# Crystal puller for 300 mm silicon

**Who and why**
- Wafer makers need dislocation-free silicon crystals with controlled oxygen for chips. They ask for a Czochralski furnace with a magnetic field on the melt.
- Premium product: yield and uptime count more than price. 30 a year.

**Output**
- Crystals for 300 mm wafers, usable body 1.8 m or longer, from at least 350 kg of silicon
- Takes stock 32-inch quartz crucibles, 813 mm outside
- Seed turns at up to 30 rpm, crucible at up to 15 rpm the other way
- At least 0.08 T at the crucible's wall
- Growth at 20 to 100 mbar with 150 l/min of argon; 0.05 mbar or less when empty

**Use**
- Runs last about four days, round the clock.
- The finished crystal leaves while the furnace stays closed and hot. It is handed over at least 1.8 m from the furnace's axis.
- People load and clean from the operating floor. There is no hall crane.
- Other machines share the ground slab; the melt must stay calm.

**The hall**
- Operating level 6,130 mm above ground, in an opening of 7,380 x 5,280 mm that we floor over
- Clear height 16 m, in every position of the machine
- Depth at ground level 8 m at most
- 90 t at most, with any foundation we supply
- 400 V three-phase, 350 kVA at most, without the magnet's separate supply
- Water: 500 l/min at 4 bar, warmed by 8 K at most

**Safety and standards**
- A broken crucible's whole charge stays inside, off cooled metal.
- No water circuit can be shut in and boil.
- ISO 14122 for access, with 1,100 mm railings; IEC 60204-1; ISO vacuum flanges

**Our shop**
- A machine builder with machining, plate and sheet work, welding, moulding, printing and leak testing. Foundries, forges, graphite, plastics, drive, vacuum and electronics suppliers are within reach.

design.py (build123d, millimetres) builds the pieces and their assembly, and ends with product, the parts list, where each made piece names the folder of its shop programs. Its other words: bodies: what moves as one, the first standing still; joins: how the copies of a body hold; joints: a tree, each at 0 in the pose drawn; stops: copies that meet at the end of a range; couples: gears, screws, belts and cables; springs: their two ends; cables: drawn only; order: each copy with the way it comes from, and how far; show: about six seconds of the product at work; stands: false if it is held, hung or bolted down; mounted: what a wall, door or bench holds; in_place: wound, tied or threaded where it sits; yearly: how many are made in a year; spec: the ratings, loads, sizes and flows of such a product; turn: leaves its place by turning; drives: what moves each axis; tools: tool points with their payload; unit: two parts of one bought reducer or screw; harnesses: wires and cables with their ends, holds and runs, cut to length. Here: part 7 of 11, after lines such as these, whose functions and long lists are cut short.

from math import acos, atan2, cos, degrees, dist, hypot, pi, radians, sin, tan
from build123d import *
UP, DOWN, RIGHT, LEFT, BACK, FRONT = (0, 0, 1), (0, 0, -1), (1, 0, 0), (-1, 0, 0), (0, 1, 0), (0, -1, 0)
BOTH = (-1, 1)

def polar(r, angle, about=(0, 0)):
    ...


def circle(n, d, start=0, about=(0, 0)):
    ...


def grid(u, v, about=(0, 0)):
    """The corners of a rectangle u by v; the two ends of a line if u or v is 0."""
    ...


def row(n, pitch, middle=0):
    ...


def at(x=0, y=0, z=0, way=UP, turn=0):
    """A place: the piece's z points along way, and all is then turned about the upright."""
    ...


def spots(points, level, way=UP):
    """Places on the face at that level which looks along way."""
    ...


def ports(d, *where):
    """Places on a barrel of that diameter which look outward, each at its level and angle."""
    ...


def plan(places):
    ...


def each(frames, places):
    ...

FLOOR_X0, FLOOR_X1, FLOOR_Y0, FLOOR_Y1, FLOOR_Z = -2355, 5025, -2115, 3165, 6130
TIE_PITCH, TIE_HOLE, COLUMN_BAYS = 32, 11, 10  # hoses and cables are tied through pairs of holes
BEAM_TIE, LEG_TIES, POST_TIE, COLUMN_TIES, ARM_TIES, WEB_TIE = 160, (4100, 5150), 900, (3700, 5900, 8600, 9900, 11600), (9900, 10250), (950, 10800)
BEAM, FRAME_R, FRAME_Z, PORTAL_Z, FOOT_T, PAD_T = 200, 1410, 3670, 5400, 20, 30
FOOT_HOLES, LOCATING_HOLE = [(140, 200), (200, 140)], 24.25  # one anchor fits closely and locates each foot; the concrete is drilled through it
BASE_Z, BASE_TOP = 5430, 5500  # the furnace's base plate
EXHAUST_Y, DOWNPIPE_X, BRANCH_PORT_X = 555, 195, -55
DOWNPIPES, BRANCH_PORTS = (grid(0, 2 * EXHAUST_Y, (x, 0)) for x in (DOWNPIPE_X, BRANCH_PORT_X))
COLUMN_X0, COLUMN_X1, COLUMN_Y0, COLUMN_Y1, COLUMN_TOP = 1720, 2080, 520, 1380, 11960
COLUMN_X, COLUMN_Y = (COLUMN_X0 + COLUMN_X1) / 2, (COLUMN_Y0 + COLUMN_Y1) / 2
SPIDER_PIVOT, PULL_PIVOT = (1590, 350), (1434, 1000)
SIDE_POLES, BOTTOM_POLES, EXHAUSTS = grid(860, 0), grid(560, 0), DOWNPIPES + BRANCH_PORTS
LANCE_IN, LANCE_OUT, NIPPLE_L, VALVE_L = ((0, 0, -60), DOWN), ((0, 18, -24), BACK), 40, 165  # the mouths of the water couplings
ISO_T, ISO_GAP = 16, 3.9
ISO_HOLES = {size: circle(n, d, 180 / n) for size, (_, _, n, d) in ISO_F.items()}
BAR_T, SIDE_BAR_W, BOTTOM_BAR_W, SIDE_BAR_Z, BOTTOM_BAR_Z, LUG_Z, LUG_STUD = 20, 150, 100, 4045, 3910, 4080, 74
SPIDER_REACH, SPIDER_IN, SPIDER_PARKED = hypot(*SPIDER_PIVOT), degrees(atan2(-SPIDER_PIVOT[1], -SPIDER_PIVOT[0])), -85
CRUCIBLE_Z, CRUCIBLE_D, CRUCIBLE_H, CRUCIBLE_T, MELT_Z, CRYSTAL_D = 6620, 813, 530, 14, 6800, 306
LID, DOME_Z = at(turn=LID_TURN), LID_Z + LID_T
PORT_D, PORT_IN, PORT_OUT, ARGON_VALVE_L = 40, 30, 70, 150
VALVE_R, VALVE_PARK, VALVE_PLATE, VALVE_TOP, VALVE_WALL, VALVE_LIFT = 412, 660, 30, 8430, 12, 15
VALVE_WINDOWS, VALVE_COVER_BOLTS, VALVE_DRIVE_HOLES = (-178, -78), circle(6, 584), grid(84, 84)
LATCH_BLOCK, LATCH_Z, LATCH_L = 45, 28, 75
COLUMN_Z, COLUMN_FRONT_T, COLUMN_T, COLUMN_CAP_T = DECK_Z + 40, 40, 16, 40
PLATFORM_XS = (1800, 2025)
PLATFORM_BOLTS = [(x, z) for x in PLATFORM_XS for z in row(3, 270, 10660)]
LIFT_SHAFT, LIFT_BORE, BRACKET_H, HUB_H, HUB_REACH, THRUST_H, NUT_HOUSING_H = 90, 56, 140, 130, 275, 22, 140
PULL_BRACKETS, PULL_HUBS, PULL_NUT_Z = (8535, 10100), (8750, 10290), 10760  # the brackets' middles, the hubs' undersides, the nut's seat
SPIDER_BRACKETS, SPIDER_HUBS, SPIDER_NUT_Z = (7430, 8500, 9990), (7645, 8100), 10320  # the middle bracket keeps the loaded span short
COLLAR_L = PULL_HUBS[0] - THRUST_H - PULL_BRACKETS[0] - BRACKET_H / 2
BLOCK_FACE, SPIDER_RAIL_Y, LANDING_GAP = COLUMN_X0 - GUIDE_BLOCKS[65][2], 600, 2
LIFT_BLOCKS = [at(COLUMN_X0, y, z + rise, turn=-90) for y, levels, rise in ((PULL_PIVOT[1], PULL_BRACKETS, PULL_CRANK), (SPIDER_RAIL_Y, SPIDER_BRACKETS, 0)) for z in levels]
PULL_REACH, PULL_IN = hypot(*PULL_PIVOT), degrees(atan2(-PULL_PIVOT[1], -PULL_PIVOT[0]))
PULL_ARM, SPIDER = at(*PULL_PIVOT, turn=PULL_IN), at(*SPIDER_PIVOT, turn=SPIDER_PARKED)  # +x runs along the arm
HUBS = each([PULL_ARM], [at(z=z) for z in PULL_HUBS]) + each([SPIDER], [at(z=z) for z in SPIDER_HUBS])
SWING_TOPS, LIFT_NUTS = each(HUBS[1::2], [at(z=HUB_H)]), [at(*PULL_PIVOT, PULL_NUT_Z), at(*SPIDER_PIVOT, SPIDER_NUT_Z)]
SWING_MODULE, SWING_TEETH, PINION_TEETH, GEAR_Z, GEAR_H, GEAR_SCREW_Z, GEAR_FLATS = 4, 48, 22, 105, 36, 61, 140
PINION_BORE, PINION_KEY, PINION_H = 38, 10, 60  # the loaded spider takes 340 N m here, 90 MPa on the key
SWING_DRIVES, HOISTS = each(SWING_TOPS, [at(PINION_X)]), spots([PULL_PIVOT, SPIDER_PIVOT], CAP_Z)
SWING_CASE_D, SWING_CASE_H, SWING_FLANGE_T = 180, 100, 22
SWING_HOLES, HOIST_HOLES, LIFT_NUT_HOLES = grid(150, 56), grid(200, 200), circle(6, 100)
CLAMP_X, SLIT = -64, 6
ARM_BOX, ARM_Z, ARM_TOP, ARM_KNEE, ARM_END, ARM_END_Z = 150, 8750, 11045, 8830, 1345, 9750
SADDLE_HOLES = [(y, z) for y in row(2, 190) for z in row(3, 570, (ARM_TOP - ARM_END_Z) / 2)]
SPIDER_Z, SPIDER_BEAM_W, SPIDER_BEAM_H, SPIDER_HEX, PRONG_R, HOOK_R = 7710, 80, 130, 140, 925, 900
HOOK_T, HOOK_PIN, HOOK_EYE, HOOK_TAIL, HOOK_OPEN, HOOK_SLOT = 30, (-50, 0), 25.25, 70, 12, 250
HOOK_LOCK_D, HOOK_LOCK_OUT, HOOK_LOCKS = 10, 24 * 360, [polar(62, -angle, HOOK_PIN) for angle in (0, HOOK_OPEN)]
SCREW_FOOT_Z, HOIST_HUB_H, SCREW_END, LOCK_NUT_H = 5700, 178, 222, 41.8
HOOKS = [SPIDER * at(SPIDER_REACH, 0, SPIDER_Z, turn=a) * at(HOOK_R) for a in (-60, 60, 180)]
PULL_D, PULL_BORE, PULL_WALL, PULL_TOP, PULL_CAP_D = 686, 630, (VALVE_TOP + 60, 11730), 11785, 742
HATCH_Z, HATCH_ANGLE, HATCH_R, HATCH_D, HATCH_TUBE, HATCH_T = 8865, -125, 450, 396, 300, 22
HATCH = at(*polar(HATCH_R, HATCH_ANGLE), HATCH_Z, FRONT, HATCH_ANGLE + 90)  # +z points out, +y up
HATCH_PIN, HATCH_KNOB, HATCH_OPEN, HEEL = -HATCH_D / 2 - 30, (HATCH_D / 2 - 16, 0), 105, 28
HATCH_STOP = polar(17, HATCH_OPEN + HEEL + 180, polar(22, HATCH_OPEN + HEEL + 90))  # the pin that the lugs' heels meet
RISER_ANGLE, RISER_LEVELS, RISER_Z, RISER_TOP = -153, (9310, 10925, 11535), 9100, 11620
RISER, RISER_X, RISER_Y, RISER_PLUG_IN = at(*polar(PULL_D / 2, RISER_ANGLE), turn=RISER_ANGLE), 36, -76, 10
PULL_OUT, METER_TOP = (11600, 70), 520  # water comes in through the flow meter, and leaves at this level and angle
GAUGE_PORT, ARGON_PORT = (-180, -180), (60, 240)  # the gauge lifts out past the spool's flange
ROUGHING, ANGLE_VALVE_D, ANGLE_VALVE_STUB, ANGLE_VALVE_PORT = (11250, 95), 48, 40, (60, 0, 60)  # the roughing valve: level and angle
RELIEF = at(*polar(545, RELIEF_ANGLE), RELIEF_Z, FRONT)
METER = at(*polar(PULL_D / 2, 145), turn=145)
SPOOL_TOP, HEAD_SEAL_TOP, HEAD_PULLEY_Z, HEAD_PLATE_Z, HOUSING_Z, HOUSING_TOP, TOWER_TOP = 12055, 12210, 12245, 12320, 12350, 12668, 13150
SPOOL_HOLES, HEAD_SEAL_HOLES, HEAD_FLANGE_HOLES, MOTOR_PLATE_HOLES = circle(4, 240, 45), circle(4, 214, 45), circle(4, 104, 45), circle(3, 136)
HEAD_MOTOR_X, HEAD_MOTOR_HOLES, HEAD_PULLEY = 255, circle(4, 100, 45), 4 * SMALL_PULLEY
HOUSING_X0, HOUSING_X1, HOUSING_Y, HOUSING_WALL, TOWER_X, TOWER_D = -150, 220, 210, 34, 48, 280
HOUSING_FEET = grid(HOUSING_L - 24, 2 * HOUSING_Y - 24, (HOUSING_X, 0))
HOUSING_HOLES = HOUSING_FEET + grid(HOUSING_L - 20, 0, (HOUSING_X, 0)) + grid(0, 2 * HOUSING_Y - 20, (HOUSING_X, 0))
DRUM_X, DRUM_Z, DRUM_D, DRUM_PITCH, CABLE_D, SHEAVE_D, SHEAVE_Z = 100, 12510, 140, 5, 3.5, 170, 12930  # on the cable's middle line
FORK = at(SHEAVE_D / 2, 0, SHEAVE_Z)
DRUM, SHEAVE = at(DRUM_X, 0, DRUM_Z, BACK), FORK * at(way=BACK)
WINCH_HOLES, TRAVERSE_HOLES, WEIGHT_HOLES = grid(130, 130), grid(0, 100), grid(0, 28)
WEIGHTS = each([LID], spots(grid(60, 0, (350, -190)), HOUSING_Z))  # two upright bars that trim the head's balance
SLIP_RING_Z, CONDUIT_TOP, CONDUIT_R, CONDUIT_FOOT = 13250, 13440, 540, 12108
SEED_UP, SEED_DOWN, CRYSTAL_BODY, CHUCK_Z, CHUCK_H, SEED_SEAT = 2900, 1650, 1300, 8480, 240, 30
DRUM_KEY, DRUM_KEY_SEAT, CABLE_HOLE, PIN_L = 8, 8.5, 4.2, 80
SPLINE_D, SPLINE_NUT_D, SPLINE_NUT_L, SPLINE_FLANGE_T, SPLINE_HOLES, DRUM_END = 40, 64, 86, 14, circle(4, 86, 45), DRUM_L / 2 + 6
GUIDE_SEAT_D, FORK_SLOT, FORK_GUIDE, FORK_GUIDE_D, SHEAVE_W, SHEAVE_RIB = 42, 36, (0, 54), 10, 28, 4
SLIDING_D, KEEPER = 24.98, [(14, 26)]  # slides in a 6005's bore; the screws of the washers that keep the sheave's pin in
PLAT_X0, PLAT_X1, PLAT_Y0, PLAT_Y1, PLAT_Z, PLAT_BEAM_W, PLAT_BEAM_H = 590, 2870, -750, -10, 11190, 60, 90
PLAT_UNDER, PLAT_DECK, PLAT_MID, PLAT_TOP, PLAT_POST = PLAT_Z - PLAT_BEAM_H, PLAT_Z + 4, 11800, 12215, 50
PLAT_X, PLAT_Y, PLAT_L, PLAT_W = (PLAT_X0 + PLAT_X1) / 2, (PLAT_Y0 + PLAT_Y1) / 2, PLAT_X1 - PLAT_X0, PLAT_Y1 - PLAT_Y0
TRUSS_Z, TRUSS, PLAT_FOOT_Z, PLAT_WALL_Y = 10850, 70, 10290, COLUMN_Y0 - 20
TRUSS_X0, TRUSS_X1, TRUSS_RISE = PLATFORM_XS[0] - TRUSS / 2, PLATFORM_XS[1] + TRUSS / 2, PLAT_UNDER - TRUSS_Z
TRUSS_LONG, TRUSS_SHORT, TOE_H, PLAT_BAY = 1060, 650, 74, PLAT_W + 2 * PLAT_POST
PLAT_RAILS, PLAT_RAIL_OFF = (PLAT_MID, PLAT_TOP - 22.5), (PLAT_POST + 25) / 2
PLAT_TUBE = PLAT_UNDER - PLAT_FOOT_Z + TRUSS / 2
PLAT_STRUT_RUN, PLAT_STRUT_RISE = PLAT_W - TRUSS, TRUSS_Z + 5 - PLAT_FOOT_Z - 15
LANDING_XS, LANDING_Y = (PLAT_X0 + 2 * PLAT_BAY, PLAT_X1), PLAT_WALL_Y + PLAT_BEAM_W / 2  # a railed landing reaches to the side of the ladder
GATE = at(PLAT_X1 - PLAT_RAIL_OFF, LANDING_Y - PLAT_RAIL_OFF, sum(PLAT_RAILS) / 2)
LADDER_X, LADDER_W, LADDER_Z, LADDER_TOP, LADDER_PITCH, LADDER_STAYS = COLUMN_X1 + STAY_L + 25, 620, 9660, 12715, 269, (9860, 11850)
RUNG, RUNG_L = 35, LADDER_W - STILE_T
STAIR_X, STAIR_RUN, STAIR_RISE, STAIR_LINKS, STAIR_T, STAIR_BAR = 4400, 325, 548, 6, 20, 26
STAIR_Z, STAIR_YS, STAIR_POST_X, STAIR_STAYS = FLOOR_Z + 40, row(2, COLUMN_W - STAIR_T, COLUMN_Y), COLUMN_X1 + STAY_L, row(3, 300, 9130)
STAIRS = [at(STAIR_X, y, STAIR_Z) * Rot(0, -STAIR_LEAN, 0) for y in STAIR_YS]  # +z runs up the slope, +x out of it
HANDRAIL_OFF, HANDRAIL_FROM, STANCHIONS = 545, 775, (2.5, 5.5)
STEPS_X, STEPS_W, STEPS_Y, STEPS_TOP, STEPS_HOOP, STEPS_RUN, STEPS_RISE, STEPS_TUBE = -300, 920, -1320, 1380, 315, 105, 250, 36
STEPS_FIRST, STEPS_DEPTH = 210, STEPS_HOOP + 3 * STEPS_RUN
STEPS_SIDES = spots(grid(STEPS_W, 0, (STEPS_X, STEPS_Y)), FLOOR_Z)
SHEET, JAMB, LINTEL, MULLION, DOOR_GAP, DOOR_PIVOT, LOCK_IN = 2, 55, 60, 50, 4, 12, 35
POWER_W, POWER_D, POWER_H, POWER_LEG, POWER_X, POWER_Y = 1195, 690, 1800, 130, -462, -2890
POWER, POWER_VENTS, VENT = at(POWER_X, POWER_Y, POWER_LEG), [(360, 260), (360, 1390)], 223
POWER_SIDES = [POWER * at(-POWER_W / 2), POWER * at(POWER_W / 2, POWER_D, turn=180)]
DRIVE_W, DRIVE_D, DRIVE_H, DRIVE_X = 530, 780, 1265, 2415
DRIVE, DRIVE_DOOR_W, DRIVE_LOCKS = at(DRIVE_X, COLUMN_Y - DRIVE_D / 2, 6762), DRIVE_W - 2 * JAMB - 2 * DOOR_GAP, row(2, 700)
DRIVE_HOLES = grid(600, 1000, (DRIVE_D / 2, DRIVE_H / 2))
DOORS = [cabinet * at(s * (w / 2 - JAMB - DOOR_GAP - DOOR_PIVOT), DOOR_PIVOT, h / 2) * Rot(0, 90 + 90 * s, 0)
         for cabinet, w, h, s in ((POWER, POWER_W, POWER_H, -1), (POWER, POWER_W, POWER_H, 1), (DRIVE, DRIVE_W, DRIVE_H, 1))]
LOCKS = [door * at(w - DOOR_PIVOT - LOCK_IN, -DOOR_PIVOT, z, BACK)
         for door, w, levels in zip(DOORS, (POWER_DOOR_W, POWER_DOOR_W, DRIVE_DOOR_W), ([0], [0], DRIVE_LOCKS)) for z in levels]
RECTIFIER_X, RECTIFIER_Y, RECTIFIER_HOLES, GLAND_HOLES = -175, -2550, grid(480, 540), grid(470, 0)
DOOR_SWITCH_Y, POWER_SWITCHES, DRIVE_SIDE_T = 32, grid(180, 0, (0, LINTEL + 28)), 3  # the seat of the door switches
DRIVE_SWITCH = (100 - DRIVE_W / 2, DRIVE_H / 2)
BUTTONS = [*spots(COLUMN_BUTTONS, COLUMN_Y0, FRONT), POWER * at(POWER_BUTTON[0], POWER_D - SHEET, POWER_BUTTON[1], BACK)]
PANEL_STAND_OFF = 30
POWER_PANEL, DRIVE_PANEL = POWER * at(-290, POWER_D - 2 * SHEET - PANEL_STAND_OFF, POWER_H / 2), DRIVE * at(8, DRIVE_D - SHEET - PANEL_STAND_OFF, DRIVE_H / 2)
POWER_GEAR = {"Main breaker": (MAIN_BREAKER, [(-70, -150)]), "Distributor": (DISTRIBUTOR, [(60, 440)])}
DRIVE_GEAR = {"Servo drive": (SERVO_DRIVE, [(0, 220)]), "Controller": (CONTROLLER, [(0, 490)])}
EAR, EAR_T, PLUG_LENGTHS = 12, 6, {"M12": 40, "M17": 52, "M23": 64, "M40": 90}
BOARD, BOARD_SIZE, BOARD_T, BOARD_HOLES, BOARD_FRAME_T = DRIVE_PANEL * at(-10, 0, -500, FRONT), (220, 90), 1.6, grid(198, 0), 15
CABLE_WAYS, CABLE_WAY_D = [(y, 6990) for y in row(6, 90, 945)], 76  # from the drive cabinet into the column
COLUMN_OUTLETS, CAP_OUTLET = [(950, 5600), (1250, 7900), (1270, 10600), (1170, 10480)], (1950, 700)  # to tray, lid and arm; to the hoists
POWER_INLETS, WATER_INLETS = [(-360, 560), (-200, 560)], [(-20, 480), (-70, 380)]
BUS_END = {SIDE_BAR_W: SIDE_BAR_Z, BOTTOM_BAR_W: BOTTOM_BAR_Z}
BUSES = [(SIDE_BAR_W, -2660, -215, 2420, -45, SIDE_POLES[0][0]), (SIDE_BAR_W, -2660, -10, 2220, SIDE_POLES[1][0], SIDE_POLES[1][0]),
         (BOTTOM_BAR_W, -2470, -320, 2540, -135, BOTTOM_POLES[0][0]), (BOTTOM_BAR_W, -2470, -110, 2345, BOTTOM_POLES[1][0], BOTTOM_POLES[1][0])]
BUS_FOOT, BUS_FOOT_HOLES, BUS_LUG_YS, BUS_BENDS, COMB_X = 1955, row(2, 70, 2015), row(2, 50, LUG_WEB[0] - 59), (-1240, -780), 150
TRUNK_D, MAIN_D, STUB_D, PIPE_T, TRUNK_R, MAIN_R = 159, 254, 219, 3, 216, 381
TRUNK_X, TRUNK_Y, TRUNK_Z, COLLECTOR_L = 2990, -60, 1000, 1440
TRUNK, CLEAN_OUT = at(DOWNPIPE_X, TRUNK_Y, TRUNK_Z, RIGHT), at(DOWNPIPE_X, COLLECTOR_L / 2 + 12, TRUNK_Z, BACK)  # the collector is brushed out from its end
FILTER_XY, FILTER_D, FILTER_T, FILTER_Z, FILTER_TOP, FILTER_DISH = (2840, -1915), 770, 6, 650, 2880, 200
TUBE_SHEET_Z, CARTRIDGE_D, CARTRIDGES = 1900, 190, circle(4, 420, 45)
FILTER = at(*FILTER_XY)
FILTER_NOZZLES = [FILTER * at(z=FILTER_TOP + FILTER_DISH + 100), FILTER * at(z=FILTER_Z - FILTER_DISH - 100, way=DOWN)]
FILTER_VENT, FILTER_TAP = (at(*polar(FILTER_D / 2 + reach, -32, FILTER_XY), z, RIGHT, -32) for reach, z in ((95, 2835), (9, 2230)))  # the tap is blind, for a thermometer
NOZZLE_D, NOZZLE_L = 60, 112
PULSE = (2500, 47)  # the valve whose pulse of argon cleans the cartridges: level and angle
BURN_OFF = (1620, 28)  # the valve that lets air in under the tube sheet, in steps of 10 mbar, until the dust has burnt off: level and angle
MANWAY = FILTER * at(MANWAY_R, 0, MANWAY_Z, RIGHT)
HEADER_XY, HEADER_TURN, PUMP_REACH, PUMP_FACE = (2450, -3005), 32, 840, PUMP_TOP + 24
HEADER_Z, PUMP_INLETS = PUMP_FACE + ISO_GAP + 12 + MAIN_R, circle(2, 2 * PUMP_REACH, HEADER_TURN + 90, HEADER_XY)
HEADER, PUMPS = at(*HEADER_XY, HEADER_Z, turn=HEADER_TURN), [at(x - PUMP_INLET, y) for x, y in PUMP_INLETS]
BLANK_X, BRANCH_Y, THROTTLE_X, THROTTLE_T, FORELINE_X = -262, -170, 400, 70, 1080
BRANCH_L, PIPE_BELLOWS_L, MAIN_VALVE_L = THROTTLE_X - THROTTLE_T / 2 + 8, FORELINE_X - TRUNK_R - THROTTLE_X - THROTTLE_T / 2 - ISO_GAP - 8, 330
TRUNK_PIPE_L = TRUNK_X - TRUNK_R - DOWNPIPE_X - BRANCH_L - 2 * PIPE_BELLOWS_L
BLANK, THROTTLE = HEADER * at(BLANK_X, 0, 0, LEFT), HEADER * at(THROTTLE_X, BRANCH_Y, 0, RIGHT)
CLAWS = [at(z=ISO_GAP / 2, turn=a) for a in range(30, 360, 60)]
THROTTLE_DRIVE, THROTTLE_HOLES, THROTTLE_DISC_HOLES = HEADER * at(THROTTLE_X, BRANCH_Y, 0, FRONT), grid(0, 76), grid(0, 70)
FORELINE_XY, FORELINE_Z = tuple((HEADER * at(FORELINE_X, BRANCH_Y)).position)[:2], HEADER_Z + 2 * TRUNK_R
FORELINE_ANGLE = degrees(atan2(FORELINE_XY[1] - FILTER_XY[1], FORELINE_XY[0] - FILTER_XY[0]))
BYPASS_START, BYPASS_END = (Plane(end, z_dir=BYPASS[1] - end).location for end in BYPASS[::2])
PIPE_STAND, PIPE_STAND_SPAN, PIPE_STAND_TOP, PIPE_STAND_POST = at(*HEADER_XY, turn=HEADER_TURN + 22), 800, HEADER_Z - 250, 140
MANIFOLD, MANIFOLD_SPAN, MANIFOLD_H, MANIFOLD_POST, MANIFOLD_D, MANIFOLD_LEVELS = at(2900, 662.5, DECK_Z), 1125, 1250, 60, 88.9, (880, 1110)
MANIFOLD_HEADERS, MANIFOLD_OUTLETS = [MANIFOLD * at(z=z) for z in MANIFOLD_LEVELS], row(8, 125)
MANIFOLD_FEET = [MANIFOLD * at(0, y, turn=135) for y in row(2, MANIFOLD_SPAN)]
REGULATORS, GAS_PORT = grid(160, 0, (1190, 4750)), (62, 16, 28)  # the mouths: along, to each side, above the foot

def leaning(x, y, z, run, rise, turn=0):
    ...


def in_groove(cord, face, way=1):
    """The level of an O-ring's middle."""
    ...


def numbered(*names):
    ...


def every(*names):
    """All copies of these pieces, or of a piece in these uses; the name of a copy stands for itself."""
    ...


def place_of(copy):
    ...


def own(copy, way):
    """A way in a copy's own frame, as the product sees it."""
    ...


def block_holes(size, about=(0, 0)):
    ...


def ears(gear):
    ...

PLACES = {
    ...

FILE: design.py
    "Pull block screw": each(LIFT_BLOCKS[:2], spots(block_holes(65), BLOCK_FACE - COLUMN_X0 - 25, FRONT)),
    "Spider block screw": each(LIFT_BLOCKS[2:], spots(block_holes(65), BLOCK_FACE - COLUMN_X0 - 25, FRONT)),
    "Bracket clamp screw": [at(x + CLAMP_X, y - 32, z, FRONT) for (x, y), levels in ((PULL_PIVOT, PULL_BRACKETS), (SPIDER_PIVOT, SPIDER_BRACKETS)) for z in levels],
    "Pull lift shaft": [PULL_ARM * at(z=PULL_BRACKETS[0] - BRACKET_H / 2)],
    "Spider lift shaft": [SPIDER * at(z=SPIDER_BRACKETS[0] - BRACKET_H / 2)],
    "Thrust collar": each(HUBS[::2], [at(z=-THRUST_H - COLLAR_L)]),
    "Thrust bearing": each(HUBS[::2], [at(z=-THRUST_H)]),
    "Lift nut housing": LIFT_NUTS,
    "Lift ball nut": LIFT_NUTS,
    "Pull nut screw": each(LIFT_NUTS[:1], spots(LIFT_NUT_HOLES, 18)),
    "Spider nut screw": each(LIFT_NUTS[1:], spots(LIFT_NUT_HOLES, 18)),
    "Pull ball screw": [HOISTS[0]],
    "Spider ball screw": [HOISTS[1]],
    "Hoist gearbox": HOISTS,
    "Hoist hollow shaft": HOISTS,
    "Hoist nut": each(HOISTS, [at(z=HOIST_HUB_H)]),
    "Hoist bolt": each(HOISTS, spots(HOIST_HOLES, 22)),
    "Arm hub": HUBS,
    "Arm bush": HUBS,
    "Swing gear": each(SWING_TOPS, [at(z=GEAR_Z)]),
    "Gear screw": each(SWING_TOPS, ports(GEAR_FLATS, (GEAR_Z + GEAR_SCREW_Z, 90), (GEAR_Z + GEAR_SCREW_Z, 270))),
    "Swing motor case": SWING_DRIVES,
    "Swing motor shaft": SWING_DRIVES,
    "Swing pinion": each(SWING_DRIVES, [at(z=GEAR_Z)]),
    "Pinion washer": each(SWING_DRIVES, [at(z=GEAR_Z + PINION_H)]),
    "Pinion screw": each(SWING_DRIVES, [at(z=GEAR_Z + PINION_H + 4)]),
    "Pull arm upright": [PULL_ARM * at(HUB_REACH + ARM_BOX / 2, 0, ARM_Z)],
    "Pull arm web": [PULL_ARM * at(z=ARM_TOP)],
    "Pull arm end plate": [PULL_ARM * at(ARM_END, 0, ARM_END_Z)],
    "Spider sleeve": [SPIDER * at(z=SPIDER_HUBS[0] + HUB_H)],
    "Spider beam": [SPIDER * at(SPIDER_REACH, 0, SPIDER_Z, turn=180)],
    "Spider prong": [SPIDER * at(SPIDER_REACH, 0, SPIDER_Z, turn=a) for a in (-60, 60)],
    "Spider centre": [SPIDER * at(SPIDER_REACH, 0, SPIDER_Z, turn=30)],
    "Spider web": [SPIDER * at(z=SPIDER_Z + SPIDER_BEAM_H / 2)],
    "Spider hook": HOOKS,
    "Hook lock screw": each(HOOKS, spots(HOOK_LOCKS[:1], -SPIDER_BEAM_W / 2, FRONT)),
    "Hook pin": each(HOOKS, spots([HOOK_PIN], -PIN_L / 2, BACK)),
    "Spider eye rod": [SPIDER * at(SPIDER_REACH, 0, SPIDER_Z - SPIDER_BEAM_H / 2)],
    "Swing motor screw": each(SWING_DRIVES, spots(SWING_HOLES, SWING_FLANGE_T)),
    # Pull chamber and head
    "Pull chamber foot flange": [at(z=VALVE_TOP)],
    "Pull chamber wall": [at(z=PULL_WALL[0])],
    "Pull chamber jacket": [at(z=PULL_WALL[0])],
    "Pull chamber cap": [LID * at(z=PULL_TOP)],
    "Pull chamber saddle": [PULL_ARM * at(ARM_END + 25, 0, ARM_END_Z)],

    "Saddle bolt": each([PULL_ARM * at(z=ARM_END_Z)], spots(SADDLE_HOLES, ARM_END, LEFT)),
    "Hatch flange": [HATCH],
    "Hatch O-ring": [HATCH * at(z=in_groove(5, 0))],
    "Hatch": [HATCH],
    "Hatch pin": [HATCH * at(HATCH_PIN + x, -55, z, BACK) for x, z in ((0, 0), HATCH_STOP)],
    "Hinge lug": [HATCH * at(HATCH_PIN, y, 0, way) for way, span in ((UP, 40), (DOWN, 81)) for y in row(2, span)],
    "Hatch knob": [HATCH * at(*HATCH_KNOB, HATCH_T)],
    "Riser boss": [RISER * at(z=z, way=RIGHT) for z in RISER_LEVELS],
    "Pull water socket": ports(PULL_D, PULL_OUT),
    "Water riser": [RISER * at(RISER_X, RISER_Y, RISER_Z)],
    "Riser plug": [RISER * at(RISER_X, RISER_Y, z, way) * at(z=-RISER_PLUG_IN) for z, way in ((RISER_Z, DOWN), (RISER_TOP, UP))],
    "Relief valve body": [RELIEF],
    "Roughing valve": ports(PULL_BORE + 2 * ANGLE_VALVE_STUB, ROUGHING),
    "Water flow meter": [METER * at(66, 0, 8760)],
    "Controller pad": [METER * at(z=10610)],
    "Argon flow controller": [METER * at(50, 0, 10610)],
    "Controller screw": each([METER * at(z=10610)], spots(grid(0, 80), 62, RIGHT)),
    "Argon inlet": [LID * at(*ARGON_PORT, PULL_TOP + 35)],
    "Head gauge port": [LID * at(*GAUGE_PORT, PULL_WALL[1] + PORT_IN)],
    "Head gauge": [LID * at(*GAUGE_PORT, PULL_WALL[1] + PORT_IN + PORT_OUT)],
    "Head spool": [LID * at(z=PULL_TOP)],
    "Spool post": each([LID], spots(circle(4, 240), PULL_TOP + 20)),
    "Spool O-ring": [at(z=in_groove(5, z)) for z in (PULL_TOP, SPOOL_TOP)],
    "Spool screw": each([LID], spots(SPOOL_HOLES, PULL_TOP + 20)),
    "Head seal housing": [LID * at(z=SPOOL_TOP)],
    "Head seal shaft": [at(z=SPOOL_TOP)],
    "Head seal screw": each([LID], spots(HEAD_SEAL_HOLES, SPOOL_TOP + 16)),
    "Head motor plate": [LID * at(z=HEAD_SEAL_TOP)],
    "Motor plate screw": each([LID], spots(MOTOR_PLATE_HOLES + circle(4, 100, 45, (HEAD_MOTOR_X, 0)), HEAD_SEAL_TOP + 12)),
    "Head motor case": [LID * at(HEAD_MOTOR_X, 0, HEAD_SEAL_TOP)],
    "Head motor shaft": [LID * at(HEAD_MOTOR_X, 0, HEAD_SEAL_TOP)],
    "Head motor pulley": [LID * at(HEAD_MOTOR_X, 0, HEAD_PULLEY_Z)],
    "Head pulley washer": [LID * at(HEAD_MOTOR_X, 0, HEAD_PULLEY_Z + 44)],
    "Head pulley screw": [LID * at(HEAD_MOTOR_X, 0, HEAD_PULLEY_Z + 48)],
    "Head pulley": [at(z=HEAD_PULLEY_Z)],
    "Head O-ring": [at(z=in_groove(4, HEAD_PULLEY_Z, -1)), at(z=in_groove(4, HOUSING_Z)), at(SHEAVE_D / 2, 0, in_groove(4, TOWER_TOP - 30, -1))],
    "Head belt": [LID * at(z=HEAD_PULLEY_Z + 1)],
    "Head plate": [at(z=HEAD_PLATE_Z)],
    "Head hub screw": spots(HEAD_FLANGE_HOLES, HOUSING_Z - 12),
    "Head plate screw": spots(HOUSING_FEET + plan(each(WEIGHTS, spots(WEIGHT_HOLES, 0))) + grid(0, 160, (-190, 20)) + grid(0, 50, (-235, 345)), HEAD_PLATE_Z, DOWN),
    "Winch housing": [at(z=HOUSING_Z)],
    "Cable guide": [at(z=HOUSING_Z + 25)],
    "Winch lid seal": [at(z=HOUSING_TOP)],
    "Winch lid": [at(z=HOUSING_TOP)],
    "Winch lid screw": spots(HOUSING_HOLES, HOUSING_TOP + 22),
    "Tower tube": [at(TOWER_X, 0, HOUSING_TOP + 22)],
    "Tower cap": [at(TOWER_X, 0, TOWER_TOP)],
    "Load cell": [at(SHEAVE_D / 2, 0, TOWER_TOP - 30)],
    "Sheave fork": [FORK],
    "Fork guide pin": [at(SHEAVE_D / 2, FORK_GUIDE[1], TOWER_TOP - 12, DOWN)],
    "Sheave pin": [SHEAVE * at(z=-PIN_L / 2)],
    "Sheave pin keeper": each([FORK], spots(KEEPER, PIN_L / 2, BACK) + spots(KEEPER, -PIN_L / 2, FRONT)),
    "Keeper screw": each([FORK], spots(KEEPER, PIN_L / 2 + 4, BACK) + spots(KEEPER, -PIN_L / 2 - 4, FRONT)),
    "Sheave": [SHEAVE],
    "Winch bearing outer ring": [DRUM * at(z=HOUSING_WALL - HOUSING_Y - 12), DRUM * at(z=HOUSING_Y - HOUSING_WALL), SHEAVE * at(z=-SHEAVE_W / 2), SHEAVE * at(z=SHEAVE_RIB / 2)],
    "Winch bearing inner ring": [DRUM * at(z=HOUSING_WALL - HOUSING_Y - 12), DRUM * at(z=HOUSING_Y - HOUSING_WALL), SHEAVE * at(z=-SHEAVE_W / 2), SHEAVE * at(z=SHEAVE_RIB / 2)],
    "Drum shaft": [DRUM],
    "Spline nut": [DRUM * at(z=DRUM_END)],
    "Spline nut screw": each([DRUM], spots(SPLINE_HOLES, DRUM_END + SPLINE_FLANGE_T)),
    "Drum": [DRUM * at(turn=180)],
    "Traverse nut": [DRUM * at(z=HOUSING_WALL - HOUSING_Y)],
    "Traverse nut screw": each([DRUM], spots(TRAVERSE_HOLES, HOUSING_WALL - HOUSING_Y + 14)),
    "Winch motor case": [DRUM * at(z=HOUSING_Y)],
    "Winch hollow shaft": [DRUM * at(z=HOUSING_Y)],
    "Winch screw": each([DRUM], spots(WINCH_HOLES, HOUSING_Y + 20)),
    "Head amplifier": [at(-190, 20, HOUSING_Z)],
    "Head terminal box": [at(-255, 365, HOUSING_Z)],
    "Balance weight": WEIGHTS,
    "Slip ring rotor": [at(z=TOWER_TOP)],
    "Slip ring stator": [LID * at(z=TOWER_TOP)],
    "Head conduit": [LID * at(z=SPOOL_TOP)],
    "Conduit clip": [LID * at(-CONDUIT_R, 0, z) for z in row(4, 365, 12775)],
    "Seed chuck": [at(z=CHUCK_Z)],
    "Cable socket": [at(z=CHUCK_Z + CHUCK_H - 60)],
    "Silicon crystal": [at(z=MELT_Z + 1)],
    # Platform, ladder, stair and steps
    "Platform wall plate": [at(x, PLAT_WALL_Y, PLAT_FOOT_Z) for x in PLATFORM_XS],
    "Platform bolt": spots(PLATFORM_BOLTS, PLAT_WALL_Y, FRONT),
    "Truss cantilever": [at(x, PLAT_Y1 + TRUSS / 2, z) for z in (PLAT_FOOT_Z, PLAT_UNDER - TRUSS / 2) for x in PLATFORM_XS],
    "Platform hanger": [at(x, PLAT_Y1, PLAT_UNDER, DOWN) for x in PLATFORM_XS],
    "Platform king post": [at(x, PLAT_Y0, PLAT_UNDER, DOWN) for x in PLATFORM_XS],
    "Platform spacer": spots([(PLAT_Y0 - TRUSS, TRUSS_Z), (PLAT_Y1 + TRUSS, TRUSS_Z), (PLAT_Y1 + TRUSS, PLAT_FOOT_Z + TRUSS)], TRUSS_X0, RIGHT),
    "Platform strut": [leaning(x, PLAT_Y1 - TRUSS / 2, PLAT_FOOT_Z + 15, PLAT_STRUT_RUN, PLAT_STRUT_RISE, -90) for x in PLATFORM_XS],
    "Platform long raker": [leaning(TRUSS_X0, y, TRUSS_Z, TRUSS_LONG, TRUSS_RISE, 180) for y in (PLAT_Y0, PLAT_Y1)],
    "Platform short raker": [leaning(TRUSS_X1, y, TRUSS_Z, TRUSS_SHORT, TRUSS_RISE) for y in (PLAT_Y0, PLAT_Y1)],
    "Platform beam": spots(grid(0, PLAT_W, (PLAT_X, PLAT_Y)), PLAT_Z - PLAT_BEAM_H / 2),
    "Platform end beam": spots(grid(PLAT_L, 0, (PLAT_X, PLAT_Z - TRUSS / 2)), PLAT_Y - PLAT_TUBE / 2, BACK),
    "Platform floor": [at(PLAT_X, PLAT_Y, PLAT_Z)],
    "Platform shelf": [at(TRUSS_X1, PLAT_Y1 + TRUSS / 2, PLAT_FOOT_Z)],
    "Platform post": spots([*((x, PLAT_Y0) for x in row(5, PLAT_L / 4, PLAT_X)), *((x, PLAT_Y1) for x in (PLAT_X0, PLAT_X0 + PLAT_BAY, *LANDING_XS)), *((x, LANDING_Y) for x in LANDING_XS)], PLAT_DECK),
    "Platform front rail": [at(PLAT_X, PLAT_Y0 - PLAT_RAIL_OFF, z) for z in PLAT_RAILS],
    "Platform side rail": [at(x, PLAT_Y, z, turn=90) for x in (PLAT_X0 - PLAT_RAIL_OFF, PLAT_X1 + PLAT_RAIL_OFF) for z in PLAT_RAILS],
    "Platform back rail": [at(x, PLAT_Y1 + 12.5, z) for x in row(2, PLAT_BAY, PLAT_X0 + PLAT_BAY) for z in PLAT_RAILS],
    "Landing beam": [at(x, PLAT_Y1 + PLAT_BEAM_W / 2, PLAT_Z - TRUSS / 2) for x in (LANDING_XS[0], LANDING_XS[1] - TRUSS - 10)],
    "Landing sill": [at(COLUMN_X1 + 5, LANDING_Y, PLAT_Z - TRUSS / 2, RIGHT)],
    "Landing rail": [at(x + s * (PLAT_POST + side * RUNG) / 2, PLAT_Y1 + (RUNG_L - PLAT_POST) / 2, z)
                     for s, x in zip(BOTH, LANDING_XS) for side, z in ((1, PLAT_MID - 45), (-1, PLAT_TOP + RUNG / 2))],
    "Gate hinge": [GATE],
    "Gate": [GATE],
    "Ladder stile": spots(grid(0, LADDER_W, (LADDER_X, COLUMN_Y)), LADDER_Z),
    "Climbing rung": [at(LADDER_X, COLUMN_Y, LADDER_TOP - 22 - k * LADDER_PITCH) for k in range(12)],
    "Stair stringer": [at(STAIR_X, y, STAIR_Z) for y in STAIR_YS],
    "Stair tread": [at(STAIR_X - k * STAIR_RUN, COLUMN_Y, STAIR_Z + k * STAIR_RISE) for k in range(1, STAIR_LINKS + 1)],
    "Stair handrail": each(STAIRS, [at(HANDRAIL_OFF, 0, HANDRAIL_FROM)]),
    "Steps hoop": STEPS_SIDES,
    "Steps stringer": STEPS_SIDES,
    "Steps tread": [at(STEPS_X, STEPS_Y - STEPS_DEPTH + k * STEPS_RUN, FLOOR_Z + STEPS_FIRST + k * STEPS_RISE) for k in range(4)],
    "Steps cross rail": [at(STEPS_X, STEPS_Y - y, FLOOR_Z + z) for y, z in ((0, 50), (STEPS_DEPTH, 50), (0, 1210))],
    "Steps side rail": each(STEPS_SIDES, [at(z=50), at(z=460), at(0, -STEPS_HOOP, 50)]),
    # Cabinets and busbars
    "Power cabinet leg": each([POWER], [at(x, y, -POWER_LEG, turn=a) for (x, y), a in zip(grid(POWER_W, POWER_D, (0, POWER_D / 2)), (0, 270, 90, 180))]),
    "Power cabinet floor": [POWER],
    "Cable gland": each([POWER], spots(POWER_INLETS, 0)),
    "Power cabinet side": POWER_SIDES,
    "Power cabinet back": [POWER * at(0, POWER_D)],
    "Power cabinet lintel": [POWER, POWER * at(z=POWER_H) * Rot(0, 180, 0)],
    "Power cabinet mullion": [POWER * at(0, 12)],
    "Power cabinet roof": [POWER * at(z=POWER_H)],
    "Power cabinet cowl": [POWER * at(-380, 420, POWER_H + 6)],
    "Power lamp": [POWER * at(-395, 130, POWER_H + 6)],
    "Power mounting plate": [POWER_PANEL * at(0, PANEL_STAND_OFF)],
    "Power door": [*DOORS[:2]],
    "Cabinet fan": each(POWER_SIDES, spots(POWER_VENTS, 0, LEFT)),
    "Rectifier": [at()],
    "Rectifier bolt": each([at(RECTIFIER_X, RECTIFIER_Y)], spots(RECTIFIER_HOLES, POWER_LEG + 12)),
    "Gland plate": [at(RECTIFIER_X, RECTIFIER_Y - 25, POWER_LEG + POWER_H + 6)],
    "Gland plate screw": each([at(RECTIFIER_X, RECTIFIER_Y - 25)], spots(GLAND_HOLES, POWER_LEG + POWER_H + 12)),
    "Cabinet bracket": each([DRIVE], spots(grid(0, 1000, (DRIVE_D / 2, DRIVE_H / 2)), -DRIVE_W / 2, LEFT)),
    "Drive cabinet shell": [DRIVE],
    "Drive cabinet side": [DRIVE],
    "Drive cabinet end": [DRIVE * at(z=-4), DRIVE * at(z=DRIVE_H)],
    "Drive mounting plate": [DRIVE_PANEL * at(0, PANEL_STAND_OFF)],
    **{name: [panel * at(x, 0, z) for x, z in middles] for panel, gear in ((POWER_PANEL, POWER_GEAR), (DRIVE_PANEL, DRIVE_GEAR)) for name, (_, middles) in gear.items()},
    "Power gear screw": each([POWER_PANEL], spots(ears(POWER_GEAR), -EAR_T, FRONT)),
    "Drive gear screw": each([DRIVE_PANEL], spots(ears(DRIVE_GEAR), -EAR_T, FRONT)),
    "Panel bracket": [POWER_PANEL * at(110, 0, -540), DRIVE_PANEL * at(0, 0, -290), *(POWER_PANEL * at(-102, 0, z) for z in (-570, 85))],
    "Drive cabinet bolt": each([DRIVE], spots(DRIVE_HOLES, DRIVE_SIDE_T - DRIVE_W / 2, RIGHT)),
    "Drive door": [DOORS[2]],
    "Power door switch": each([POWER * at(z=POWER_H) * Rot(0, 180, 0)], spots(POWER_SWITCHES[::-1], DOOR_SWITCH_Y, BACK)),
    "Drive door switch": each([DRIVE], spots([DRIVE_SWITCH], DOOR_SWITCH_Y, BACK)),
    "Stop switch": BUTTONS,
    "Stop button": BUTTONS,
    "Board frame": [BOARD],
    "Interlock board": [BOARD * at(z=BOARD_FRAME_T)],
    "Board screw": each([BOARD], spots(BOARD_HOLES, BOARD_FRAME_T + BOARD_T)),
    "Cable bushing": [at(COLUMN_X1, (CABLE_WAYS[0][0] + CABLE_WAYS[-1][0]) / 2, CABLE_WAYS[0][1], RIGHT)],
    "Door pin": [door * at(z=s * h / 2, way=way) for door, h in zip(DOORS, [POWER_H - 2 * LINTEL] * 2 + [DRIVE_H]) for s, way in ((-1, UP), (1, DOWN))],
    "Lock housing": LOCKS,
    "Lock cam": LOCKS,
    "Left side heater riser": [at(0, BUSES[0][1])],
    "Right side heater riser": [at(0, BUSES[1][1])],
    "Left bottom heater riser": [at(0, BUSES[2][1])],
    "Right bottom heater riser": [at(0, BUSES[3][1])],
    "Left side heater busbar": [at()],
    "Right side heater busbar": [at()],
    "Left bottom heater busbar": [at()],
    "Right bottom heater busbar": [at()],
    "Electrode lug": spots(SIDE_POLES + BOTTOM_POLES, LUG_Z),
    "Lug nut": spots(SIDE_POLES + BOTTOM_POLES, LUG_Z - 30, DOWN),
    "Busbar bolt": [place for width, y, foot, *_, pole in BUSES for level, points in ((foot, [(y, z) for z in BUS_FOOT_HOLES]), (pole, [(u, BUS_END[width]) for u in BUS_LUG_YS])) for place in spots(points, level - BAR_T / 2, LEFT)],
    "Busbar comb": [at(COMB_X, -FRAME_R - 40, FRAME_Z)],
    "Comb bolt": spots(grid(710, 0, (COMB_X, -FRAME_R - 40)), FRAME_Z + 25),
    # Exhaust, filter, pumps and water manifold
    "Exhaust ring": spots(EXHAUSTS, BASE_Z - ISO_GAP),
    "Exhaust flange": spots(EXHAUSTS, BASE_Z - ISO_GAP),
    "Exhaust bolt": each(spots(EXHAUSTS, 0), spots(ISO_HOLES[160], BASE_Z - ISO_GAP - ISO_T, DOWN)),
    "Downpipe": spots(DOWNPIPES, TRUNK_Z),
    "Exhaust branch": spots(DOWNPIPES, 0),
    "Collector": [at(DOWNPIPE_X, 0, TRUNK_Z)],
    "Collector cap": [at(DOWNPIPE_X, -COLLECTOR_L / 2 - 12, TRUNK_Z, FRONT)],
    "Trunk pipe": [TRUNK * at(z=BRANCH_L + PIPE_BELLOWS_L)],
    "Collector branch": [TRUNK],
    "Trunk bellows": [TRUNK * at(z=BRANCH_L + z) for z in (0, PIPE_BELLOWS_L + TRUNK_PIPE_L)],
    "Trunk elbow": [at(TRUNK_X - TRUNK_R, TRUNK_Y, TRUNK_Z, RIGHT) * Rot(0, 0, -90), *(at(*FORELINE_XY, HEADER_Z + TRUNK_R, way, angle + 180) for way, angle in ((DOWN, HEADER_TURN), (UP, FORELINE_ANGLE)))],
    "Filter inlet pipe": [at(TRUNK_X, TRUNK_Y - TRUNK_R, TRUNK_Z, FRONT)],
    "Filter shell": [FILTER * at(z=FILTER_Z)],
    "Filter manway": [MANWAY],
    "Manway cover": [MANWAY],
    "Manway O-ring": [MANWAY * at(z=in_groove(7, 0, -1))],
    "Manway screw": each([MANWAY], spots(VALVE_COVER_BOLTS, 20)),
    "Filter head": [FILTER * at(z=FILTER_TOP), FILTER * at(z=FILTER_Z, way=DOWN)],
    "Filter nozzle": [*FILTER_NOZZLES, FILTER_VENT],
    "Burn-off valve": each([FILTER], ports(FILTER_D + ANGLE_VALVE_STUB, BURN_OFF)),
    "Nozzle plug": [*FILTER_NOZZLES, FILTER_VENT],
    "Pulse valve": each([FILTER], ports(FILTER_D + ANGLE_VALVE_STUB, PULSE)),
    "Filter gauge tap": [FILTER_TAP],
    "Filter lug": [FILTER * at(z=FILTER_TOP, turn=a) for a in row(3, 120, -40)],
    "Filter leg": [FILTER * at(turn=a) for a in row(3, 120, 10)],
    "Tube sheet": [FILTER * at(z=TUBE_SHEET_Z)],
    "Filter cartridge": each([FILTER], spots(CARTRIDGES, TUBE_SHEET_Z - 10)),
    "Main valve": [at(*polar(-TRUNK_R, FORELINE_ANGLE, FORELINE_XY), FORELINE_Z, LEFT, FORELINE_ANGLE)],
    "Foreline spool": [THROTTLE * at(z=THROTTLE_T / 2 + ISO_GAP + 8)],
    "Foreline flange": [THROTTLE * at(z=THROTTLE_T / 2 + ISO_GAP, way=DOWN)],
    "Foreline ring": [THROTTLE * at(z=THROTTLE_T / 2)],
    "Foreline bolt": each([THROTTLE], spots(ISO_HOLES[160], THROTTLE_T / 2 + ISO_GAP + ISO_T)),
    "Throttle body": [THROTTLE],
    "Throttle disc": [THROTTLE_DRIVE],
    "Throttle disc screw": each([THROTTLE_DRIVE], spots(THROTTLE_DISC_HOLES, 3, BACK)),
    "Throttle motor case": [THROTTLE_DRIVE],
    "Throttle motor shaft": [THROTTLE_DRIVE],
    "Throttle motor screw": each([THROTTLE_DRIVE], spots(THROTTLE_HOLES, 182)),
    "Pump header": [HEADER],
    "Header collar": [HEADER * at(0, y) for y in row(2, 560)],
    "Header branch": [HEADER * at(0, BRANCH_Y, 0, RIGHT)],
    "Cleaning stub": [HEADER * at(way=LEFT)],
    "Header cleaning flange": [BLANK],
    "Collector flange": [CLEAN_OUT],
    "Header blank": [BLANK * at(z=ISO_GAP, way=DOWN)],
    "Collector blank": [CLEAN_OUT * at(z=ISO_GAP, way=DOWN)],
    "Header claw": each([BLANK], CLAWS),
    "Collector claw": [CLEAN_OUT * at(z=ISO_GAP / 2, turn=a) for a in row(4, 90)],
    "Pump ring": [*spots(PUMP_INLETS, PUMP_FACE), BLANK, CLEAN_OUT],
    "Pump flange": spots(PUMP_INLETS, PUMP_FACE + ISO_GAP, DOWN),
    "Pump claw": each(spots(PUMP_INLETS, PUMP_FACE + ISO_GAP, DOWN), CLAWS),
    "Pump elbow": [at(x, y, HEADER_Z - MAIN_R, turn=HEADER_TURN + a) for (x, y), a in zip(PUMP_INLETS, (-90, 90))],
    "Pump cover": PUMPS,
    "Pump": PUMPS,
    "Bypass valve": [BYPASS_START],
    "Bypass pipe": [at()],
    "Vent pipe": [HEADER * at(0, -215)],
    "Roughing port": [HEADER * at(MAIN_D / 2 + 85, -BRANCH_Y, 0, RIGHT)],
    "Vent valve": [HEADER * at(-250, -115, -222, RIGHT, degrees(atan2(100, -250)))],
    "Gauge box bracket": [HEADER],
    "Gauge box": [HEADER * at(z=250)],
    "Gauge box screw": each([HEADER], spots(grid(0, 120), 242, DOWN)),
    "Pipe stand post": each([PIPE_STAND], spots(grid(0, PIPE_STAND_SPAN), 0)),
    "Pipe stand beam": [PIPE_STAND * at(z=PIPE_STAND_TOP - 70)],
    "Pipe stand saddle": [HEADER * at(way=DOWN)],
    "Pipe stand plate": [PIPE_STAND * at(-50, 190, PIPE_STAND_TOP - 100)],
    "Manifold foot": MANIFOLD_FEET,
    "Manifold anchor": each(MANIFOLD_FEET, spots(FOOT_HOLES, FOOT_T)),
    "Manifold leg": each([MANIFOLD], spots(grid(0, MANIFOLD_SPAN), FOOT_T)),
    "Manifold top bar": [MANIFOLD * at(0, (FOOT_T - MANIFOLD_H) / 2, MANIFOLD_H + MANIFOLD_POST / 2, BACK)],
    "Manifold header": MANIFOLD_HEADERS,
    "Manifold inlet": each(MANIFOLD_HEADERS, [at(25 + NOZZLE_L, 0, 0, RIGHT)]),
    "Water valve": each(MANIFOLD_HEADERS, [at(-36, y, 0, LEFT) for y in MANIFOLD_OUTLETS]),
    "Gas regulator": spots(REGULATORS, COLUMN_X1, RIGHT),
}

# Pieces that serve in several places
PLACES |= {f"{name} nipple": each(PLACES[f"{name} socket"][:1], [at(z=30)]) for name in ("Jacket outlet", "Neck water", "Pull water")}
PLACES["Water nipple"] = each(PLACES["Water socket"], [at(z=30)])
PLACES["Lid latch screw"] = each(PLACES["Locating block"], [at(LATCH_L, 0, LATCH_Z, RIGHT)])
USES = {
    "Bonded anchor": ["Frame anchor", "Column anchor", "Manifold anchor"],
    "Screw end bush": ["Jack top bush", "Screw foot bush", "Valve shaft bush"],
    "Cap screw M16x50": [
        "Guide rod screw", "Jack bolt", "Magnet bolt", "Stand bolt", "Bed bolt", "Lift rail screw", "Pull block screw", "Spider block screw",
        "Hoist bolt", "Platform bolt", "Column tie bolt", "Saddle bolt", "Swing motor screw"],
    "Cap screw M10x35": [
        "Jack nut screw", "Cold head screw", "Crucible lift motor screw", "Crucible seal screw", "Crucible spin motor screw", "Bellows top screw",
        "Bellows foot screw", "Upright screw", "Valve cover screw", "Head seal screw", "Winch screw", "Exhaust bolt",
        "Foreline bolt", "Crucible pulley set screw", "Comb bolt", "Manway screw", "Hook lock screw", "Spline nut screw"],
    "Cap screw M12x40": [
        "Gearbox bolt", "Crucible rail screw", "Crucible block screw", "Hanger bolt", "Shutter bolt", "Pull nut screw", "Spider nut screw",
        "Gear screw", "Spool screw", "Rectifier bolt", "Drive cabinet bolt", "Busbar bolt", "Neck bolt"],
    "O-ring 175x5": ["Cold head O-ring", "Bellows O-ring", "Spool O-ring"],
    "O-ring 58x4": ["Electrode O-ring", "Head O-ring", "Sleeve O-ring", "Valve actuator O-ring"],
    "Chamber foot flange": ["Lower chamber foot flange", "Upper chamber foot flange"],
    "End switch": ["Magnet end switch", "Crucible end switch", "Shield end switch", "Lift end switch", "Power door switch", "Drive door switch"],
    "Water tube": ["Lid header leg", "Jacket outlet tube"],
    "Cleaning flange": ["Header cleaning flange", "Collector flange", "Pump flange"],
    "Cleaning blank": ["Header blank", "Collector blank", "Collector cap"],
    "Claw clamp": ["Header claw", "Collector claw", "Pump claw"],
    "Cap screw M8x25": [
        "Crucible nut screw", "Shaft end screw", "Union screw", "Valve actuator screw", "Shutter arm bolt", "Pinion screw", "Keeper screw",
        "Motor plate screw", "Head pulley screw", "Traverse nut screw", "Throttle motor screw", "Gauge box screw", "Shield rail screw", "Shield block screw", "Belt guard screw"],
    "Crucible motor case": ["Crucible lift motor case", "Crucible spin motor case"],
    "Motor pulley": ["Crucible motor pulley", "Head motor pulley"],
    "Shaft end washer": ["Crucible pulley washer", "Shutter arm washer", "Pinion washer", "Head pulley washer", "Sheave pin keeper"],
    "Half coupling": ["Water socket", "Neck water socket", "Filter gauge tap", "Jacket outlet socket", "Pull water socket"],
    "Hose nipple": ["Base water nipple", "Water nipple", "Jacket outlet nipple", "Neck water nipple", "Pull water nipple", "Valve water nipple", "Lower water nipple"],
    "Cap screw M16x75": ["Chamber bolt", "Lift stop screw", "Bracket clamp screw", "Lid latch screw"],
    "O-ring 545x7": ["Throat O-ring", "Valve cover O-ring", "Manway O-ring"],
    "Cap screw M6x25": ["Power gear screw", "Drive gear screw",
        "Camera screw", "Shield motor screw", "Shield nut screw", "Controller screw", "Gland plate screw",
        "Throttle disc screw", "Board screw", "Magnet box screw", "Coil link screw", "Screen link screw", "Stage screw", "Lead anchor screw"],
    "Cap screw M8x40": ["Top plate screw", "Head plate screw", "Winch lid screw"],
    "Hose bracket": ["Valve hose bracket", "Column hose bracket", "Frame hose bracket", "Panel bracket", "Pedestal bracket", "Magnet hose bracket", "Box hose bracket"],
    "Lock nut M36": ["Hoist nut", "Lug nut"],
    "Bearing outer ring": ["Winch bearing outer ring", "Screw bearing outer ring"],
    "Bearing inner ring": ["Winch bearing inner ring", "Screw bearing inner ring"],
    "Pin 25x80": ["Sheave pin", "Hook pin"],
    "Platform tube": ["Platform hanger", "Platform end beam", "Landing sill"],
    "Platform cantilever": ["Truss cantilever", "Landing beam"],
    "Platform end rail": ["Platform side rail", "Platform back rail"],
    "Ladder rung": ["Climbing rung", "Landing rail"],
    "Mounting plate": ["Power mounting plate", "Drive mounting plate"],
    "Centring ring 160": ["Exhaust ring", "Foreline ring"],
    "Pipe flange 160": ["Exhaust flange", "Foreline flange"],
    "Pipe bellows": ["Foreline spool", "Trunk bellows"],
    "Pipe saddle": ["Gauge box bracket", "Pipe stand saddle"],
    "Manifold post": ["Manifold leg", "Manifold top bar"],
    "Gauge port": ["Argon inlet", "Roughing port"],
    "Angle valve": ["Vent valve", "Roughing valve", "Burn-off valve", "Pulse valve"],
    "Sloping rail": ["Deck ladder stile", "Stair handrail"],
    "Platform short tube": ["Platform king post", "Platform spacer"],
    "Foot plate": ["Frame foot plate", "Manifold foot"],
    "Frame pad": ["Gearbox pad", "Bed pad", "Stand pad"],
    "Round stub": ["Lid pipe stub", "Channel plug", "Passage plug", "Lower passage plug", "Riser plug"],
    "Instrument port": ["Pyrometer port", "Lid gas port", "Head gauge port"],
    "Vacuum gauge": ["Head gauge", "Furnace gauge"],
    "Weld-in relief valve": ["Cryostat valve", "Furnace relief valve"],
    "Exhaust pipe": ["Trunk pipe", "Filter inlet pipe"],
    "Branch pipe": ["Header branch", "Collector branch"],
    "Service cover": ["Valve cover", "Manway cover"],
    "Pin 10x110": ["Hatch pin", "Fork guide pin"],
    "Flanged nozzle": ["Filter nozzle", "Manifold inlet"],
    "Frame beam": ["Frame cross beam", "Frame side beam"],
}
PLACES |= {piece: [place for use in uses for place in PLACES[use]] for piece, uses in USES.items()}
COPIES = {name: copy for piece, uses in USES.items() for name, copy in zip(numbered(*uses), numbered(piece))}

# ---- Hoses. Each pair of the manifold's valves serves one water circuit; the seventh is the pull chamber's, the eighth cools rectifier and pumps


def end(by, copy, mouth, way=UP, **more):
    """A plug, terminal or fitting on a copy, in whose own frame its mouth and its way are given."""
    return {"on": every(copy)[0], "by": by, "at": spot(copy, *mouth), "out": own(copy, way), **more}


def spot(copy, *point):
    return list((place_of(copy) * Pos(*point)).position)


def fitting(copy, mouth, way=UP, **more):
    return end("fitting", copy, mouth, way, **more)


def strap(copy, place, along, **more):
    return {"tie": every(copy)[0], "at": list(place), "along": along, **more}


def fork(place, along):
    return {"at": list(place), "along": along}


def stuck(copy, place, along):
    """A self-adhesive tie mount."""
    return {"by": "tape", "on": every(copy)[0], "at": list(place), "along": along}


def bushing(k):
    """Through one of the bushings between drive cabinet and column."""
    y, z = CABLE_WAYS[k]
    return [(2170, y, z - 15), (2050, y, z - 15)]


def tie(copy, bay, d, along):
    """A tie that holds a hose within a hose bracket."""
    return strap(copy, spot(copy, row(4, TIE_PITCH)[bay], d / 2 - 66, 55), along)


def in_column(level, bay, d, along=UP):
    """A tie on the inside of the column's back."""
    return strap("Column back-1", (COLUMN_X1 - COLUMN_T - d / 2 - 1, row(COLUMN_BAYS, TIE_PITCH, COLUMN_Y)[bay], COLUMN_TIES[level]), along)


def to_arm(bay, d):
    """Up the column, out through its front, in a hanging loop to the pull chamber's arm, and along the arm's web."""
    fixed, (y, z) = tie("Column hose bracket-4", 2 - bay, d, DOWN), COLUMN_OUTLETS[2]
    y += row(3, TIE_PITCH)[bay]
    low, high = (strap("Pull arm upright-1", spot("Pull arm upright-1", row(3, TIE_PITCH)[bay], -(ARM_BOX + d) / 2 - 1, level - ARM_Z), UP) for level in ARM_TIES)
    loop = [Vector(fixed["at"][:2]) * (1 - share) + Vector(low["at"][:2]) * share + (-30, 50, level) for share, level in ((0.05, 9750), (0.3, 9480), (0.7, 9480), (0.96, 9700))]
    level = row(3, TIE_PITCH, WEB_TIE[1])[2 - bay]
    web = [(PULL_ARM * Pos(*point)).position for point in ((380 + 30 * bay, -95, level - 200), (600, -70, level - 20), (WEB_TIE[0], -11 - d / 2, level))]
    return [*(in_column(k, 4 + bay, d) for k in (2, 3)), (1950, y - 70, z - 200), (1850, y, z - 20), (1730, y, z), (1660, fixed["at"][1], z - 120), fixed, *loop, low, high,
            *web[:2], strap("Pull arm web-1", web[2], (*polar(1, PULL_IN), 0)), (PULL_ARM * Pos(ARM_END - 40, -160, level)).position]


def by_arm(back, bay):
    """From a valve into the column, and to the end of the pull chamber's arm."""
    (x, y, z), hole = valve(7, back)["at"], row(COLUMN_BAYS, TIE_PITCH, COLUMN_Y)[4 + bay]
    return [valve(7, back), (x - 200, y, z + 80), (2250, hole, COLUMN_Z + 1330), (2072, hole, COLUMN_Z + 1400), (1980, hole, 4950), in_column(1, 4 + bay, HOSE_D), *to_arm(bay, HOSE_D)]


def behind(stop):
    """Where the free length starts: behind the plug, if there is one."""
    return list(Vector(stop["at"]) + Vector(stop.get("out", UP)) * PLUG_LENGTHS.get(stop.get("by", "")[:3], 0))


def harness(name, stops, ways, cables=(), slack=15, trunks=(), **more):
    """Stops are the ends and holds by name. A way lists stops and points in turn; each free length is that of its straights.

    Trunks are the ways, by their first and last stop, whose cables are tied into a bundle.
    """
    runs = []
    for first, *way in ways:
        run, points = [first], [behind(stops[first])]
        for stop in way:
            points.append(behind(stops[stop]) if isinstance(stop, str) else list(stop))
            if isinstance(stop, str):
                run, points = [*run, round(sum(map(dist, points, points[1:])) + slack, -1), *points[1:-1], stop], points[-1:]
        runs.append({"via": run, "cover": "ties"} if (first, way[-1]) in trunks else run)
    ends = {label: stop for label, stop in stops.items() if "out" in stop}
    return {"name": name, "ends": ends, "holds": {label: stop for label, stop in stops.items() if label not in ends}, "runs": runs, "cables": list(cables), **more}


def hose(name, d, *way, kind="black EPDM water hose", **more):
    """A hose from fitting to fitting, by points and ties."""
    labels = ["from", *(f"tie {k}" if isinstance(stop, dict) else stop for k, stop in enumerate(way[1:-1])), "to"]
    stops = {label: stop for label, stop in zip(labels, way) if isinstance(stop, dict)}
    return harness(name, stops, [labels], [{"kind": kind, "d": d, "from": "from", "to": "to"}], 0, **more)


def valve(circuit, back=False):
    return fitting(f"Water valve-{circuit + len(MANIFOLD_OUTLETS) * back}", (0, 0, VALVE_L))


def under_deck(circuit, back, x, y):
    """From a valve down through the pedestal's roof, and in a hanging loop to where it rises again."""
    x0, y0, z0 = valve(circuit, back)["at"]
    drop, low = (2340, 2150) if back else (2440, 2000)
    return [valve(circuit, back), (x0 - 0.7 * (x0 - drop), y0, z0 - 0.3 * (x0 - drop)), (drop, y0, z0 - x0 + drop), (drop, y0, 2800),
            (drop - 250, y0, low + 200), ((drop + x) / 2, (y0 + y) / 2, low), (x + 250, y, low + 200), (x, y, 2800)]


def by_frame(circuit, back, bay):
    hold = tie("Frame hose bracket-1", bay, HOSE_D, UP)
    return [*under_deck(circuit, back, *hold["at"][:2]), hold]


def by_column(circuit, back, bay):
    """From a valve round the column, and up its side through the floor."""
    low, high = (tie(f"Column hose bracket-{k}", bay, HOSE_D, UP) for k in (2, 3))
    (x0, y0, z0), (x, y, _) = valve(circuit, back)["at"], low["at"]
    return [valve(circuit, back), (x0 - 130, y0 + 20, z0 + 60), (x0 - 330, y0 + 250, z0 + 110), (x + 330, y + 10, z0 + 130), (x + 60, y, z0 + 260), low, high]
